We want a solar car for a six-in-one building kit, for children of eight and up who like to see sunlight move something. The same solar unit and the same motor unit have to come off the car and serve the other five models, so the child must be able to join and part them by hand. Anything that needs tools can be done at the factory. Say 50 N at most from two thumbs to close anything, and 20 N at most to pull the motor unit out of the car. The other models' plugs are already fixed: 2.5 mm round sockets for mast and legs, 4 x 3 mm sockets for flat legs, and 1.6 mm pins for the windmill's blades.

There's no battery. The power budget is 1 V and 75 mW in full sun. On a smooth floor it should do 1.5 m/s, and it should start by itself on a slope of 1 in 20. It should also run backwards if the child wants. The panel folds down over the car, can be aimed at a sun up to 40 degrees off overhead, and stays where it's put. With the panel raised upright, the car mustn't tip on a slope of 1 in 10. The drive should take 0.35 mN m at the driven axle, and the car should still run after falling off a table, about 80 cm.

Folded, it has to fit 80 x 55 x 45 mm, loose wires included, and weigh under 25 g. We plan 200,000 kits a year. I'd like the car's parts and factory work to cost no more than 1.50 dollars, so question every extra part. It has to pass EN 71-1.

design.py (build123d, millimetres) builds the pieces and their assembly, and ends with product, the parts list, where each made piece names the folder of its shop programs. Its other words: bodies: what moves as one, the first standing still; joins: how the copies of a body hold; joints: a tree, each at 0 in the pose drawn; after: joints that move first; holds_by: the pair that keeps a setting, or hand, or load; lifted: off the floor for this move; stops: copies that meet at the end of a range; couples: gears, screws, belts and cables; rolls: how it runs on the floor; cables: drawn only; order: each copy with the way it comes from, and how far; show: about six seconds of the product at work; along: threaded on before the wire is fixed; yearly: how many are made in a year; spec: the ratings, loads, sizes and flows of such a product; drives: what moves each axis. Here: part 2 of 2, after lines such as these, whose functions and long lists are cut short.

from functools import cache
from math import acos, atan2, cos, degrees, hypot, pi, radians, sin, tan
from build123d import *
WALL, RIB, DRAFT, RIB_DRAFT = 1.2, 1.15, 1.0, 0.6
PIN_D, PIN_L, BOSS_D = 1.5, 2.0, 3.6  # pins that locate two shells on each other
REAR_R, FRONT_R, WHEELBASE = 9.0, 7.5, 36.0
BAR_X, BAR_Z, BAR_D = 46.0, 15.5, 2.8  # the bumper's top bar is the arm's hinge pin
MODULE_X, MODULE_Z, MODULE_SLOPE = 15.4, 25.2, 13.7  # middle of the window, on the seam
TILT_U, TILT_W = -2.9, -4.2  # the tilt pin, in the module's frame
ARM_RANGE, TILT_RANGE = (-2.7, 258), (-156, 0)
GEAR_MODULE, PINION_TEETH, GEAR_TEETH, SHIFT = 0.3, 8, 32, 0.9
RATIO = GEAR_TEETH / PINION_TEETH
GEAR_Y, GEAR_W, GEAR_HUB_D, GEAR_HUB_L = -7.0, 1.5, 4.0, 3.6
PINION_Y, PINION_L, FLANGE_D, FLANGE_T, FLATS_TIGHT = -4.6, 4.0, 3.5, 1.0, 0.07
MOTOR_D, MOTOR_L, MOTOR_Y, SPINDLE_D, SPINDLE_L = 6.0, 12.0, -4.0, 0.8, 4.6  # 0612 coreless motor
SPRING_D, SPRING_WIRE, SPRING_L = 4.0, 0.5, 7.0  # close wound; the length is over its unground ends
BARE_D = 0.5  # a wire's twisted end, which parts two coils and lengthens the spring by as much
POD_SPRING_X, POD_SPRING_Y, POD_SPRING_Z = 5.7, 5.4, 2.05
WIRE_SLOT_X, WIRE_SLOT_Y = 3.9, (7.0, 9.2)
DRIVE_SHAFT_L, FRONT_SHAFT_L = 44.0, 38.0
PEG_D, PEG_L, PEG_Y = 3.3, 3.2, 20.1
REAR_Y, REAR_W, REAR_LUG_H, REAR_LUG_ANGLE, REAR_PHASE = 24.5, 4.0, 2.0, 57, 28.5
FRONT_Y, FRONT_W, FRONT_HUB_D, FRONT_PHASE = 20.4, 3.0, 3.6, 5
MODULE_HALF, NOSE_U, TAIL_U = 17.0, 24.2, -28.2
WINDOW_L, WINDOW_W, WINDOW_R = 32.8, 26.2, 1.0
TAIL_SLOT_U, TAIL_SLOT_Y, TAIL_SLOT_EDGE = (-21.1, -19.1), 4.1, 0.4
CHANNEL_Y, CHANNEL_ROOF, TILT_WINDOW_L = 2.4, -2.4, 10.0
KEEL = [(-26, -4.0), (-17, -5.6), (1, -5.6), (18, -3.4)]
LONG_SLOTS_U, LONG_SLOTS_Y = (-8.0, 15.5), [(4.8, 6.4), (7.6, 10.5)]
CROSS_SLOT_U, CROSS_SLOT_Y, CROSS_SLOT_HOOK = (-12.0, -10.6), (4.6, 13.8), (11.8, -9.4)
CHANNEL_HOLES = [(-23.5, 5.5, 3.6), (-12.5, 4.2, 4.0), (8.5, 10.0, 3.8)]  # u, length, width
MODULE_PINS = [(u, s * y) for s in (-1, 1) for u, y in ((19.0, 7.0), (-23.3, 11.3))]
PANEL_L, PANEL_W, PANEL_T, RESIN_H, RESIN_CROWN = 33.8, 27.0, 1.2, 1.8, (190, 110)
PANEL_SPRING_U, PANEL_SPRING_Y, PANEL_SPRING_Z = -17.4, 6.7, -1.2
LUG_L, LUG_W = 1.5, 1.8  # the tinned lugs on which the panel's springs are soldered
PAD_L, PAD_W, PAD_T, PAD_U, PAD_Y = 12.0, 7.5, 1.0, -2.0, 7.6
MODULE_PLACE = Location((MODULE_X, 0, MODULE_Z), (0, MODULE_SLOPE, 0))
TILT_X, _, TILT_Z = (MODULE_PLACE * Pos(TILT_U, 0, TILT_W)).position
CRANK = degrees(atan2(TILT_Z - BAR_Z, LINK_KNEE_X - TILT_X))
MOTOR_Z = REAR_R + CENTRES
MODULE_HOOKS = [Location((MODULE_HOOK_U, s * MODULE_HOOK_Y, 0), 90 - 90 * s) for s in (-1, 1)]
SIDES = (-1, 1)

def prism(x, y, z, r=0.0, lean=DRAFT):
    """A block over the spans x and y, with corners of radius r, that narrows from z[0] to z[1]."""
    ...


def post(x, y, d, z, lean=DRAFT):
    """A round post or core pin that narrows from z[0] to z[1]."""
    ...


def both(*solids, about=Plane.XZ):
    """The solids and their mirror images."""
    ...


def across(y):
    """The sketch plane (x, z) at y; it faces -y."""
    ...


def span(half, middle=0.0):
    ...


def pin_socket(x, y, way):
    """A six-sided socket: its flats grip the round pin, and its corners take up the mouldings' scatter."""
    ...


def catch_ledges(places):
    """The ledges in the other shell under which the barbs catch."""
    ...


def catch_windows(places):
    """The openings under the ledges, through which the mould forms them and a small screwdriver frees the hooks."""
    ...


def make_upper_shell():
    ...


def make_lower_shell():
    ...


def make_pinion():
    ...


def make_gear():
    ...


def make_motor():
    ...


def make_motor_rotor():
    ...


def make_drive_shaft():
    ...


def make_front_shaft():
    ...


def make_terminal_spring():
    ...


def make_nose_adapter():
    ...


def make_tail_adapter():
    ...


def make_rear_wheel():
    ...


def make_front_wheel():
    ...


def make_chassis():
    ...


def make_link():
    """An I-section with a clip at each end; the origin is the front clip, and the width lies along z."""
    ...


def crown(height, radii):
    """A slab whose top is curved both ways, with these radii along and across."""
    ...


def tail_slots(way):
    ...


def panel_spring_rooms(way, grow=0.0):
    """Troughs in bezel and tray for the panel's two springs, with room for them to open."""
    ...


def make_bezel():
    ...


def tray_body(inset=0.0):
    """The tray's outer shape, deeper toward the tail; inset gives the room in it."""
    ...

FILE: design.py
@cache
def tray_windows():
    """All openings of the tray that the mould forms from below."""
    deep = (-7, -PANEL_T)
    hook = prism((CROSS_SLOT_U[0] + 0.4, CROSS_SLOT_HOOK[1]), (CROSS_SLOT_HOOK[0], CROSS_SLOT_Y[1]), deep)
    return [*both(*(prism(LONG_SLOTS_U, y, deep, 0.5) for y in LONG_SLOTS_Y), prism(CROSS_SLOT_U, CROSS_SLOT_Y, deep), hook), *tail_slots(-1), *catch_windows(MODULE_HOOKS),
            *(prism(span(length / 2, u), span(width / 2), (-7, -1), width / 2 - 0.15) for u, length, width in CHANNEL_HOLES)]


def tray_channel():
    """The groove under the tray in which the link lies."""
    return prism((TAIL_U - 1, NOSE_U + 1), span(CHANNEL_Y + 0.05), (-7, CHANNEL_ROOF), lean=RIB_DRAFT)


def tilt_window():
    """The opening over the tilt pin, through which the mould forms its top."""
    return prism(span(TILT_WINDOW_L / 2, TILT_U), span(CHANNEL_Y + 0.07), (0, TILT_W), lean=RIB_DRAFT)


def make_tray():
    pad_seat = -PANEL_T - PAD_T
    with BuildPart() as room:  # what stays standing in it: the channel, the pads' seat, the slots' walls, bosses
        add(tray_body(WALL))
        add(prism((TAIL_U - 1, NOSE_U + 1), span(CHANNEL_Y + RIB + 0.1), (-7, CHANNEL_ROOF + RIB)), mode=Mode.SUBTRACT)
        add(prism((LONG_SLOTS_U[0] - RIB, LONG_SLOTS_U[1] + RIB), span(LONG_SLOTS_Y[1][1] + RIB), (-7, pad_seat)), mode=Mode.SUBTRACT)
        add(both(prism((TAIL_SLOT_U[0] - RIB, TAIL_SLOT_U[1] + RIB), (CHANNEL_Y, 20), (-7, 1))), mode=Mode.SUBTRACT)
        add([*catch_ledges(MODULE_HOOKS), *(post(u, y, BOSS_D + 0.2, (-7, 1)) for u, y in MODULE_PINS)], mode=Mode.SUBTRACT)
    with BuildPart() as p:
        add(tray_body())
        with BuildSketch(across(0)):
            Polygon(*KEEL, (KEEL[-1][0], -2), (KEEL[0][0], -2), align=None)
        extrude(amount=CHANNEL_Y + RIB, both=True)
        add([room.part, panel_spring_rooms(-1), tray_channel(), tilt_window()], mode=Mode.SUBTRACT)
        add([*tray_windows(), *(pin_socket(u, y, -1) for u, y in MODULE_PINS)], mode=Mode.SUBTRACT)
        with Locations((TILT_U, 0, TILT_W)):
            Cylinder(BAR_D / 2, 2 * CHANNEL_Y + RIB, rotation=(90, 0, 0))
    return p.part


def make_solar_panel():
    with BuildPart() as p:
        add(prism(span(WINDOW_L / 2 - 0.3), span(WINDOW_W / 2 - 0.3), (0, RESIN_H + 0.2), 1.6, 30))
        add(crown(RESIN_H, RESIN_CROWN), mode=Mode.INTERSECT)
        add(prism(span(PANEL_L / 2), span(PANEL_W / 2), (0, -PANEL_T), 0.5, 0))
        for end, width in ((PANEL_SPRING_U, SPRING_D), (PANEL_SPRING_U - LUG_L, LUG_W)):
            add(both(prism((end, 0), span(width / 2, PANEL_SPRING_Y), (0, -PANEL_T), lean=0)))
    return p.part


def make_pad():
    with BuildPart() as p:
        add(prism(span(PAD_L / 2), span(PAD_W / 2), (0, PAD_T), 0.5, 0))
    return p.part


def on_axis(x, y, z, side=-1, turn=0.0):
    """A round piece whose z points to that side of the car."""
    return Location((x, y, z), (-90 * side, 0, turn))


if __name__ == "__main__":
    rear_wheel, front_wheel, spring, pad = make_rear_wheel(), make_front_wheel(), make_terminal_spring(), make_pad()
    assembly = Compound(children=[
        Location() * make_chassis(),  # Chassis-1
        Location((0, 0, REAR_R)) * make_lower_shell(),  # Lower shell-1
        Location((0, 0, REAR_R)) * make_upper_shell(),  # Upper shell-1
        on_axis(0, MOTOR_Y, MOTOR_Z) * make_motor(),  # Motor-1
        on_axis(0, MOTOR_Y, MOTOR_Z) * make_motor_rotor(),  # Motor rotor-1
        on_axis(0, PINION_Y, MOTOR_Z, turn=180 / PINION_TEETH) * make_pinion(),  # Pinion-1
        on_axis(0, GEAR_Y, REAR_R) * make_gear(),  # Gear-1
        on_axis(0, 0, REAR_R) * make_drive_shaft(),  # Drive shaft-1
        on_axis(0, -PEG_Y, REAR_R, -1, REAR_PHASE) * make_nose_adapter(),  # Nose adapter-1
        on_axis(0, PEG_Y, REAR_R, 1, REAR_PHASE) * make_tail_adapter(),  # Tail adapter-1
        *[on_axis(0, s * REAR_Y, REAR_R, s, REAR_PHASE) * rear_wheel for s in SIDES],  # Rear wheel
        on_axis(WHEELBASE, 0, FRONT_R) * make_front_shaft(),  # Front shaft-1
        *[on_axis(WHEELBASE, s * FRONT_Y, FRONT_R, s, FRONT_PHASE) * front_wheel for s in SIDES],  # Front wheel
        on_axis(BAR_X, 0, BAR_Z) * make_link(),  # Link-1
        MODULE_PLACE * make_tray(),  # Tray-1
        MODULE_PLACE * make_bezel(),  # Bezel-1
        MODULE_PLACE * make_solar_panel(),  # Solar panel-1
        *[MODULE_PLACE * Location((PAD_U, s * PAD_Y, -PANEL_T - PAD_T)) * pad for s in SIDES],  # Pad
        *[on_axis(s * POD_SPRING_X, POD_SPRING_Y, REAR_R + POD_SPRING_Z, 1) * spring for s in SIDES],  # Terminal spring
        *[MODULE_PLACE * Location((PANEL_SPRING_U, s * PANEL_SPRING_Y, PANEL_SPRING_Z), (0, -90, 0)) * spring for s in SIDES],  # Terminal spring
    ])


def moulded(name, material, finish):
    return {name: {"folder": name.lower().replace(" ", "_"), "material": material, "finish": finish}}


GREY, GREEN = "#dcdad0 plastic", "#1fae3c plastic"
MODULE_UP = [sin(radians(MODULE_SLOPE)), 0, cos(radians(MODULE_SLOPE))]
MODULE_BACK = [-MODULE_UP[2], 0, MODULE_UP[0]]
WIRE_D, LEAD_D, BARE_L = 1.0, 0.4, 4.5  # the link wires are stripped just far enough to pass through a spring, so that no tip stands out


def link_wire(side, finish, loop):
    """From the coils of a panel spring, down through the tray's slot, round its slack loop, and into a pod spring from above."""
    coil = MODULE_PLACE * Pos(sum(TAIL_SLOT_U) / 2, side * PANEL_SPRING_Y, PANEL_SPRING_Z - SPRING_D / 2)
    terminal = [side * POD_SPRING_X, sum(WIRE_SLOT_Y) / 2, REAR_R + POD_SPRING_Z + SPRING_D / 2]
    start = ["module", list(coil.position), [-v for v in MODULE_UP]]
    return {"d": WIRE_D, "finish": finish, "through": [start, *loop, ["chassis", terminal, [-side * 0.2, 0, -1]]]}


def bare_end(side):
    """A link wire's twisted end, which passes between the coils and stops inside the bezel's slot."""
    u, y = sum(TAIL_SLOT_U) / 2, side * PANEL_SPRING_Y
    foot, tip = (MODULE_PLACE * Pos(u, y, w) for w in (PANEL_SPRING_Z + SPRING_D / 2, PANEL_SPRING_Z - SPRING_D / 2 + BARE_L))
    return {"d": BARE_D, "finish": "nickel", "through": [["module", list(foot.position), MODULE_UP], ["module", list(tip.position), MODULE_UP]]}


def motor_lead(side, finish):
    """From the motor's end cap, curled inside the pod, to the solder joint on a pod spring."""
    x, back, z = side * 1.3, MOTOR_Y + MOTOR_L, REAR_R + POD_SPRING_Z
    return {"d": LEAD_D, "finish": finish, "through": [
        ["chassis", [x, back, MOTOR_Z], [0, 1, 0]], ["chassis", [x, back + 1.8, (MOTOR_Z + z) / 2], [0, 0, -1]], ["chassis", [x, back, z], [0, -1, 0]],
        ["chassis", [side * (POD_SPRING_X - SPRING_D / 2), POD_SPRING_Y + 0.8, z], [side, 0, 0]]]}


product = {
    "name": "Solar car of a six-in-one construction kit",
    "yearly": 200000,
    "pieces": {
        **{k: v for name in ("Chassis", "Lower shell", "Upper shell", "Nose adapter", "Tail adapter", "Link", "Bezel") for k, v in moulded(name, "ABS", GREY).items()},
        **{k: v for name in ("Tray", "Rear wheel", "Front wheel") for k, v in moulded(name, "ABS", GREEN).items()},
        **moulded("Pinion", "acetal (POM)", "yellow plastic"),
        **moulded("Gear", "acetal (POM)", "white plastic"),
        "Drive shaft": {"folder": "drive_shaft", "material": "bolt steel 23MnB4", "finish": "nickel"},
        "Front shaft": {"folder": "front_shaft", "material": "bolt steel 23MnB4", "finish": "nickel"},
        "Terminal spring": {"folder": "terminal_spring", "material": "spring steel", "finish": "nickel"},
        "Pad": {"folder": "pad", "material": "foam", "finish": "white plastic"},
        "Motor": {"bought": "coreless DC motor 0612, 1.2 V 0.09 W 12000 rpm", "material": "steel", "finish": "nickel", "grams": 1.55},
        "Motor rotor": {"bought": "coreless DC motor 0612, 1.2 V 0.09 W 12000 rpm", "material": "steel", "finish": "steel", "grams": 0.06},
        "Solar panel": {"bought": "resin-coated solar panel 1 V 75 mA, 34 x 27", "material": "FR4", "finish": "#2f302b plastic", "grams": 3.2},
    },
    "bodies": {
        "chassis": ["Chassis-1", "Lower shell-1", "Upper shell-1", "Motor-1", "Terminal spring-1", "Terminal spring-2"],
        "rotor": ["Motor rotor-1", "Pinion-1"],
        "rear axle": ["Drive shaft-1", "Gear-1", "Nose adapter-1", "Tail adapter-1", "Rear wheel-1", "Rear wheel-2"],
        "front axle": ["Front shaft-1", "Front wheel-1", "Front wheel-2"],
        "link": ["Link-1"],
        "module": ["Tray-1", "Bezel-1", "Solar panel-1", "Pad-1", "Pad-2", "Terminal spring-3", "Terminal spring-4"],
    },
    "joins": [
        ["Lower shell-1", "Upper shell-1", "snap"], ["Motor-1", "Upper shell-1", "snap"], ["Lower shell-1", "Chassis-1", "snap"],
        ["Pinion-1", "Motor rotor-1", "press"], ["Gear-1", "Drive shaft-1", "press"],
        ["Nose adapter-1", "Drive shaft-1", "press"], ["Tail adapter-1", "Drive shaft-1", "press"],
        ["Rear wheel-1", "Nose adapter-1", "press"], ["Rear wheel-2", "Tail adapter-1", "press"],
        ["Front wheel-1", "Front shaft-1", "press"], ["Front wheel-2", "Front shaft-1", "press"],
        ["Bezel-1", "Tray-1", "snap"],
        ["Link-1", "Chassis-1", "snap"], ["Link-1", "Tray-1", "snap"],  # these two clips turn on their bars: they are the arm and tilt hinges
        *[[pad, face, "glue"] for pad in ("Pad-1", "Pad-2") for face in ("Tray-1", "Solar panel-1")],  # self-adhesive tape, no liquid glue
        ["Terminal spring-3", "Solar panel-1", "solder"], ["Terminal spring-4", "Solar panel-1", "solder"],
    ],
    "joints": [
        {"name": "rear axle", "type": "hinge", "on": "chassis", "moves": "rear axle", "at": [0, 0, REAR_R], "axis": [0, 1, 0]},
        {"name": "motor", "type": "hinge", "on": "chassis", "moves": "rotor", "at": [0, MOTOR_Y, MOTOR_Z], "axis": [0, 1, 0]},
        {"name": "front axle", "type": "hinge", "on": "chassis", "moves": "front axle", "at": [WHEELBASE, 0, FRONT_R], "axis": [0, 1, 0]},
        # The car stands on a slope of 10 degrees with the arm upright; further forward it tips, as that part of the swing serves the kit's other models
        {"name": "arm", "type": "hinge", "on": "chassis", "moves": "link", "at": [BAR_X, 0, BAR_Z], "axis": [0, 1, 0], "range": ARM_RANGE,
         "holds_by": ["Link-1", "Chassis-1"], "lifted": True},
        {"name": "tilt", "type": "hinge", "on": "link", "moves": "module", "at": [TILT_X, 0, TILT_Z], "axis": [0, 1, 0], "range": TILT_RANGE,
         "after": {"arm": 90}, "holds_by": ["Link-1", "Tray-1"]},
    ],
    "couples": [{"follows": "motor", "drive": "rear axle", "ratio": -RATIO, "between": ["Pinion-1", "Gear-1"]}],
    # 0.95 mN m an ampere beyond 6 mA of idle current, through 4 : 1 at 90 %: rated at 60 mA, peak at the panel's 75 mA.
    # The speed is that at 60 mA, with 1 V on a winding of 3.5 ohms. Rolling takes about 0.06 mN m
    "drives": [{"joint": "rear axle", "by": ["Motor-1", "Motor rotor-1"], "rated": 0.000185, "peak": 0.000235, "speed": 12000, "brake": False}],
    "rolls": {"along": [1, 0, 0], "wheels": [["rear axle", "Rear wheel-1"], ["front axle", "Front wheel-1"]], "driven_by": "rear axle"},
    "stops": [
        {"joint": "arm", "at": ARM_RANGE[0], "between": ["Tray-1", "Upper shell-1"]},
        {"joint": "arm", "at": ARM_RANGE[1], "between": ["Bezel-1", "Chassis-1"]},
        *[{"joint": "tilt", "at": end, "between": ["Tray-1", "Link-1"]} for end in TILT_RANGE],
    ],
    # Supply: one rail, the solar panel, 1 V and 75 mA. There is no switch, driver, brake or sensor: shade stops the car.
    # Panel plus, terminal spring 4, green wire, terminal spring 2, red lead, motor (60 mA running);
    # back by the black lead, terminal spring 1, white wire and terminal spring 3 to panel minus. Swapped wires reverse the car.
    # The wires reach at every angle of the arm while the panel faces within 45 degrees of the sky (79 between terminals at most).
    # With the panel turned to the ground they are taken out first, as between two models.
    "cables": [  # the link wires, 90 long with their bare ends, are tucked under the module; they are drawn about 8 shorter, and the rest is slack
        link_wire(1, "green plastic", [["module", [-4, 12, 21.5], [0.6, 1, -0.1]], ["chassis", [19, 23, 18], [1, 0, -0.2]], ["chassis", [26, 16, 15.5], [0, -1, -0.1]],
                                       ["chassis", [19, 9, 16], [-1, -0.2, 0.2]], ["chassis", [10.5, 8.1, 17.4], [-1, 0, 0]]]),
        link_wire(-1, "white plastic", [["module", [-8, -2, 21.6], [-0.5, 1, -0.1]], ["module", [-13, 17, 20.5], [-0.3, 1, -0.3]], ["chassis", [-17, 23, 13.5], [-0.3, 0, -1]],
                                        ["chassis", [-19, 16.5, 7.5], [0, -1, 0]], ["chassis", [-17, 9.5, 13], [0.4, -0.3, 1]], ["chassis", [-10.5, 8.1, 17.4], [1, 0, 0]]]),
        *(bare_end(side) for side in SIDES),
        motor_lead(1, "red plastic"),
        motor_lead(-1, "black plastic"),
    ],
    # Springs 1 and 2 come soldered to the motor's leads and drop into their pockets with it, and the link wires are pinched in last
    "order": [
        {"put": ["Chassis-1"]},
        {"put": ["Front shaft-1"], "from": [0, -1, 0], "travel": FRONT_SHAFT_L},
        {"put": ["Front wheel-1"], "from": [0, -1, 0], "travel": 6},
        {"put": ["Front wheel-2"], "from": [0, 1, 0], "travel": 6},
        {"put": ["Link-1"], "path": [[-4, 0, 0], [0, 0, 10]]},
        {"group": "motor", "steps": [{"put": ["Motor-1", "Motor rotor-1"]}, {"put": ["Pinion-1"], "from": [0, -1, 0], "travel": 6}]},
        {"group": "geared shaft", "steps": [
            {"put": ["Drive shaft-1"]},
            {"put": ["Gear-1"], "from": [0, -1, 0], "travel": 20},
            {"put": ["Nose adapter-1"], "from": [0, -1, 0], "travel": 8},
            {"put": ["Tail adapter-1"], "from": [0, 1, 0], "travel": 6}]},
        {"group": "pod", "steps": [
            {"put": ["Upper shell-1"]},
            {"put": ["@motor"], "from": [0, 0, -1], "travel": 12},
            {"put": ["Terminal spring-1", "Terminal spring-2"], "from": [0, 0, -1], "travel": 8},
            {"put": ["@geared shaft"], "from": [0, 0, -1], "travel": 10},
            {"put": ["Lower shell-1"], "from": [0, 0, -1], "travel": 10},
            {"put": ["Rear wheel-1"], "from": [0, -1, 0], "travel": 8},
            {"put": ["Rear wheel-2"], "from": [0, 1, 0], "travel": 8}]},
        {"put": ["@pod"], "from": [-1, 0, 0], "travel": 15},
        {"group": "panel", "steps": [{"put": ["Solar panel-1"]}, {"put": ["Terminal spring-3", "Terminal spring-4"], "from": MODULE_BACK, "travel": 4}]},
        {"group": "module", "steps": [
            {"put": ["Tray-1"]},
            {"put": ["Pad-1", "Pad-2"], "from": MODULE_UP, "travel": 6},
            {"put": ["@panel"], "from": MODULE_UP, "travel": 8},
            {"put": ["Bezel-1"], "from": MODULE_UP, "travel": 8}]},
        {"put": ["@module"], "from": [-cos(radians(CRANK)), 0, sin(radians(CRANK))], "travel": 20},
    ],
    "show": [
        {"move": {"rear axle": 360}, "seconds": 1.2, "steady": True},
        {"move": {"arm": 60, "tilt": -60}, "seconds": 1},
        {"move": {"tilt": -95}, "seconds": 0.7},
        {"move": {"rear axle": 1080}, "seconds": 2, "steady": True},
        {"move": {"arm": 0, "tilt": 0}, "seconds": 1.2},
    ],
    "spec": {"size": [69, 49, 35], "grams": 18.76, "volts": 1, "watts": 0.075, "loads": [{"joint": "rear axle", "newton_metres": 0.00035}]},  # what teeth and press fits must bear: half as much again as the stall
}
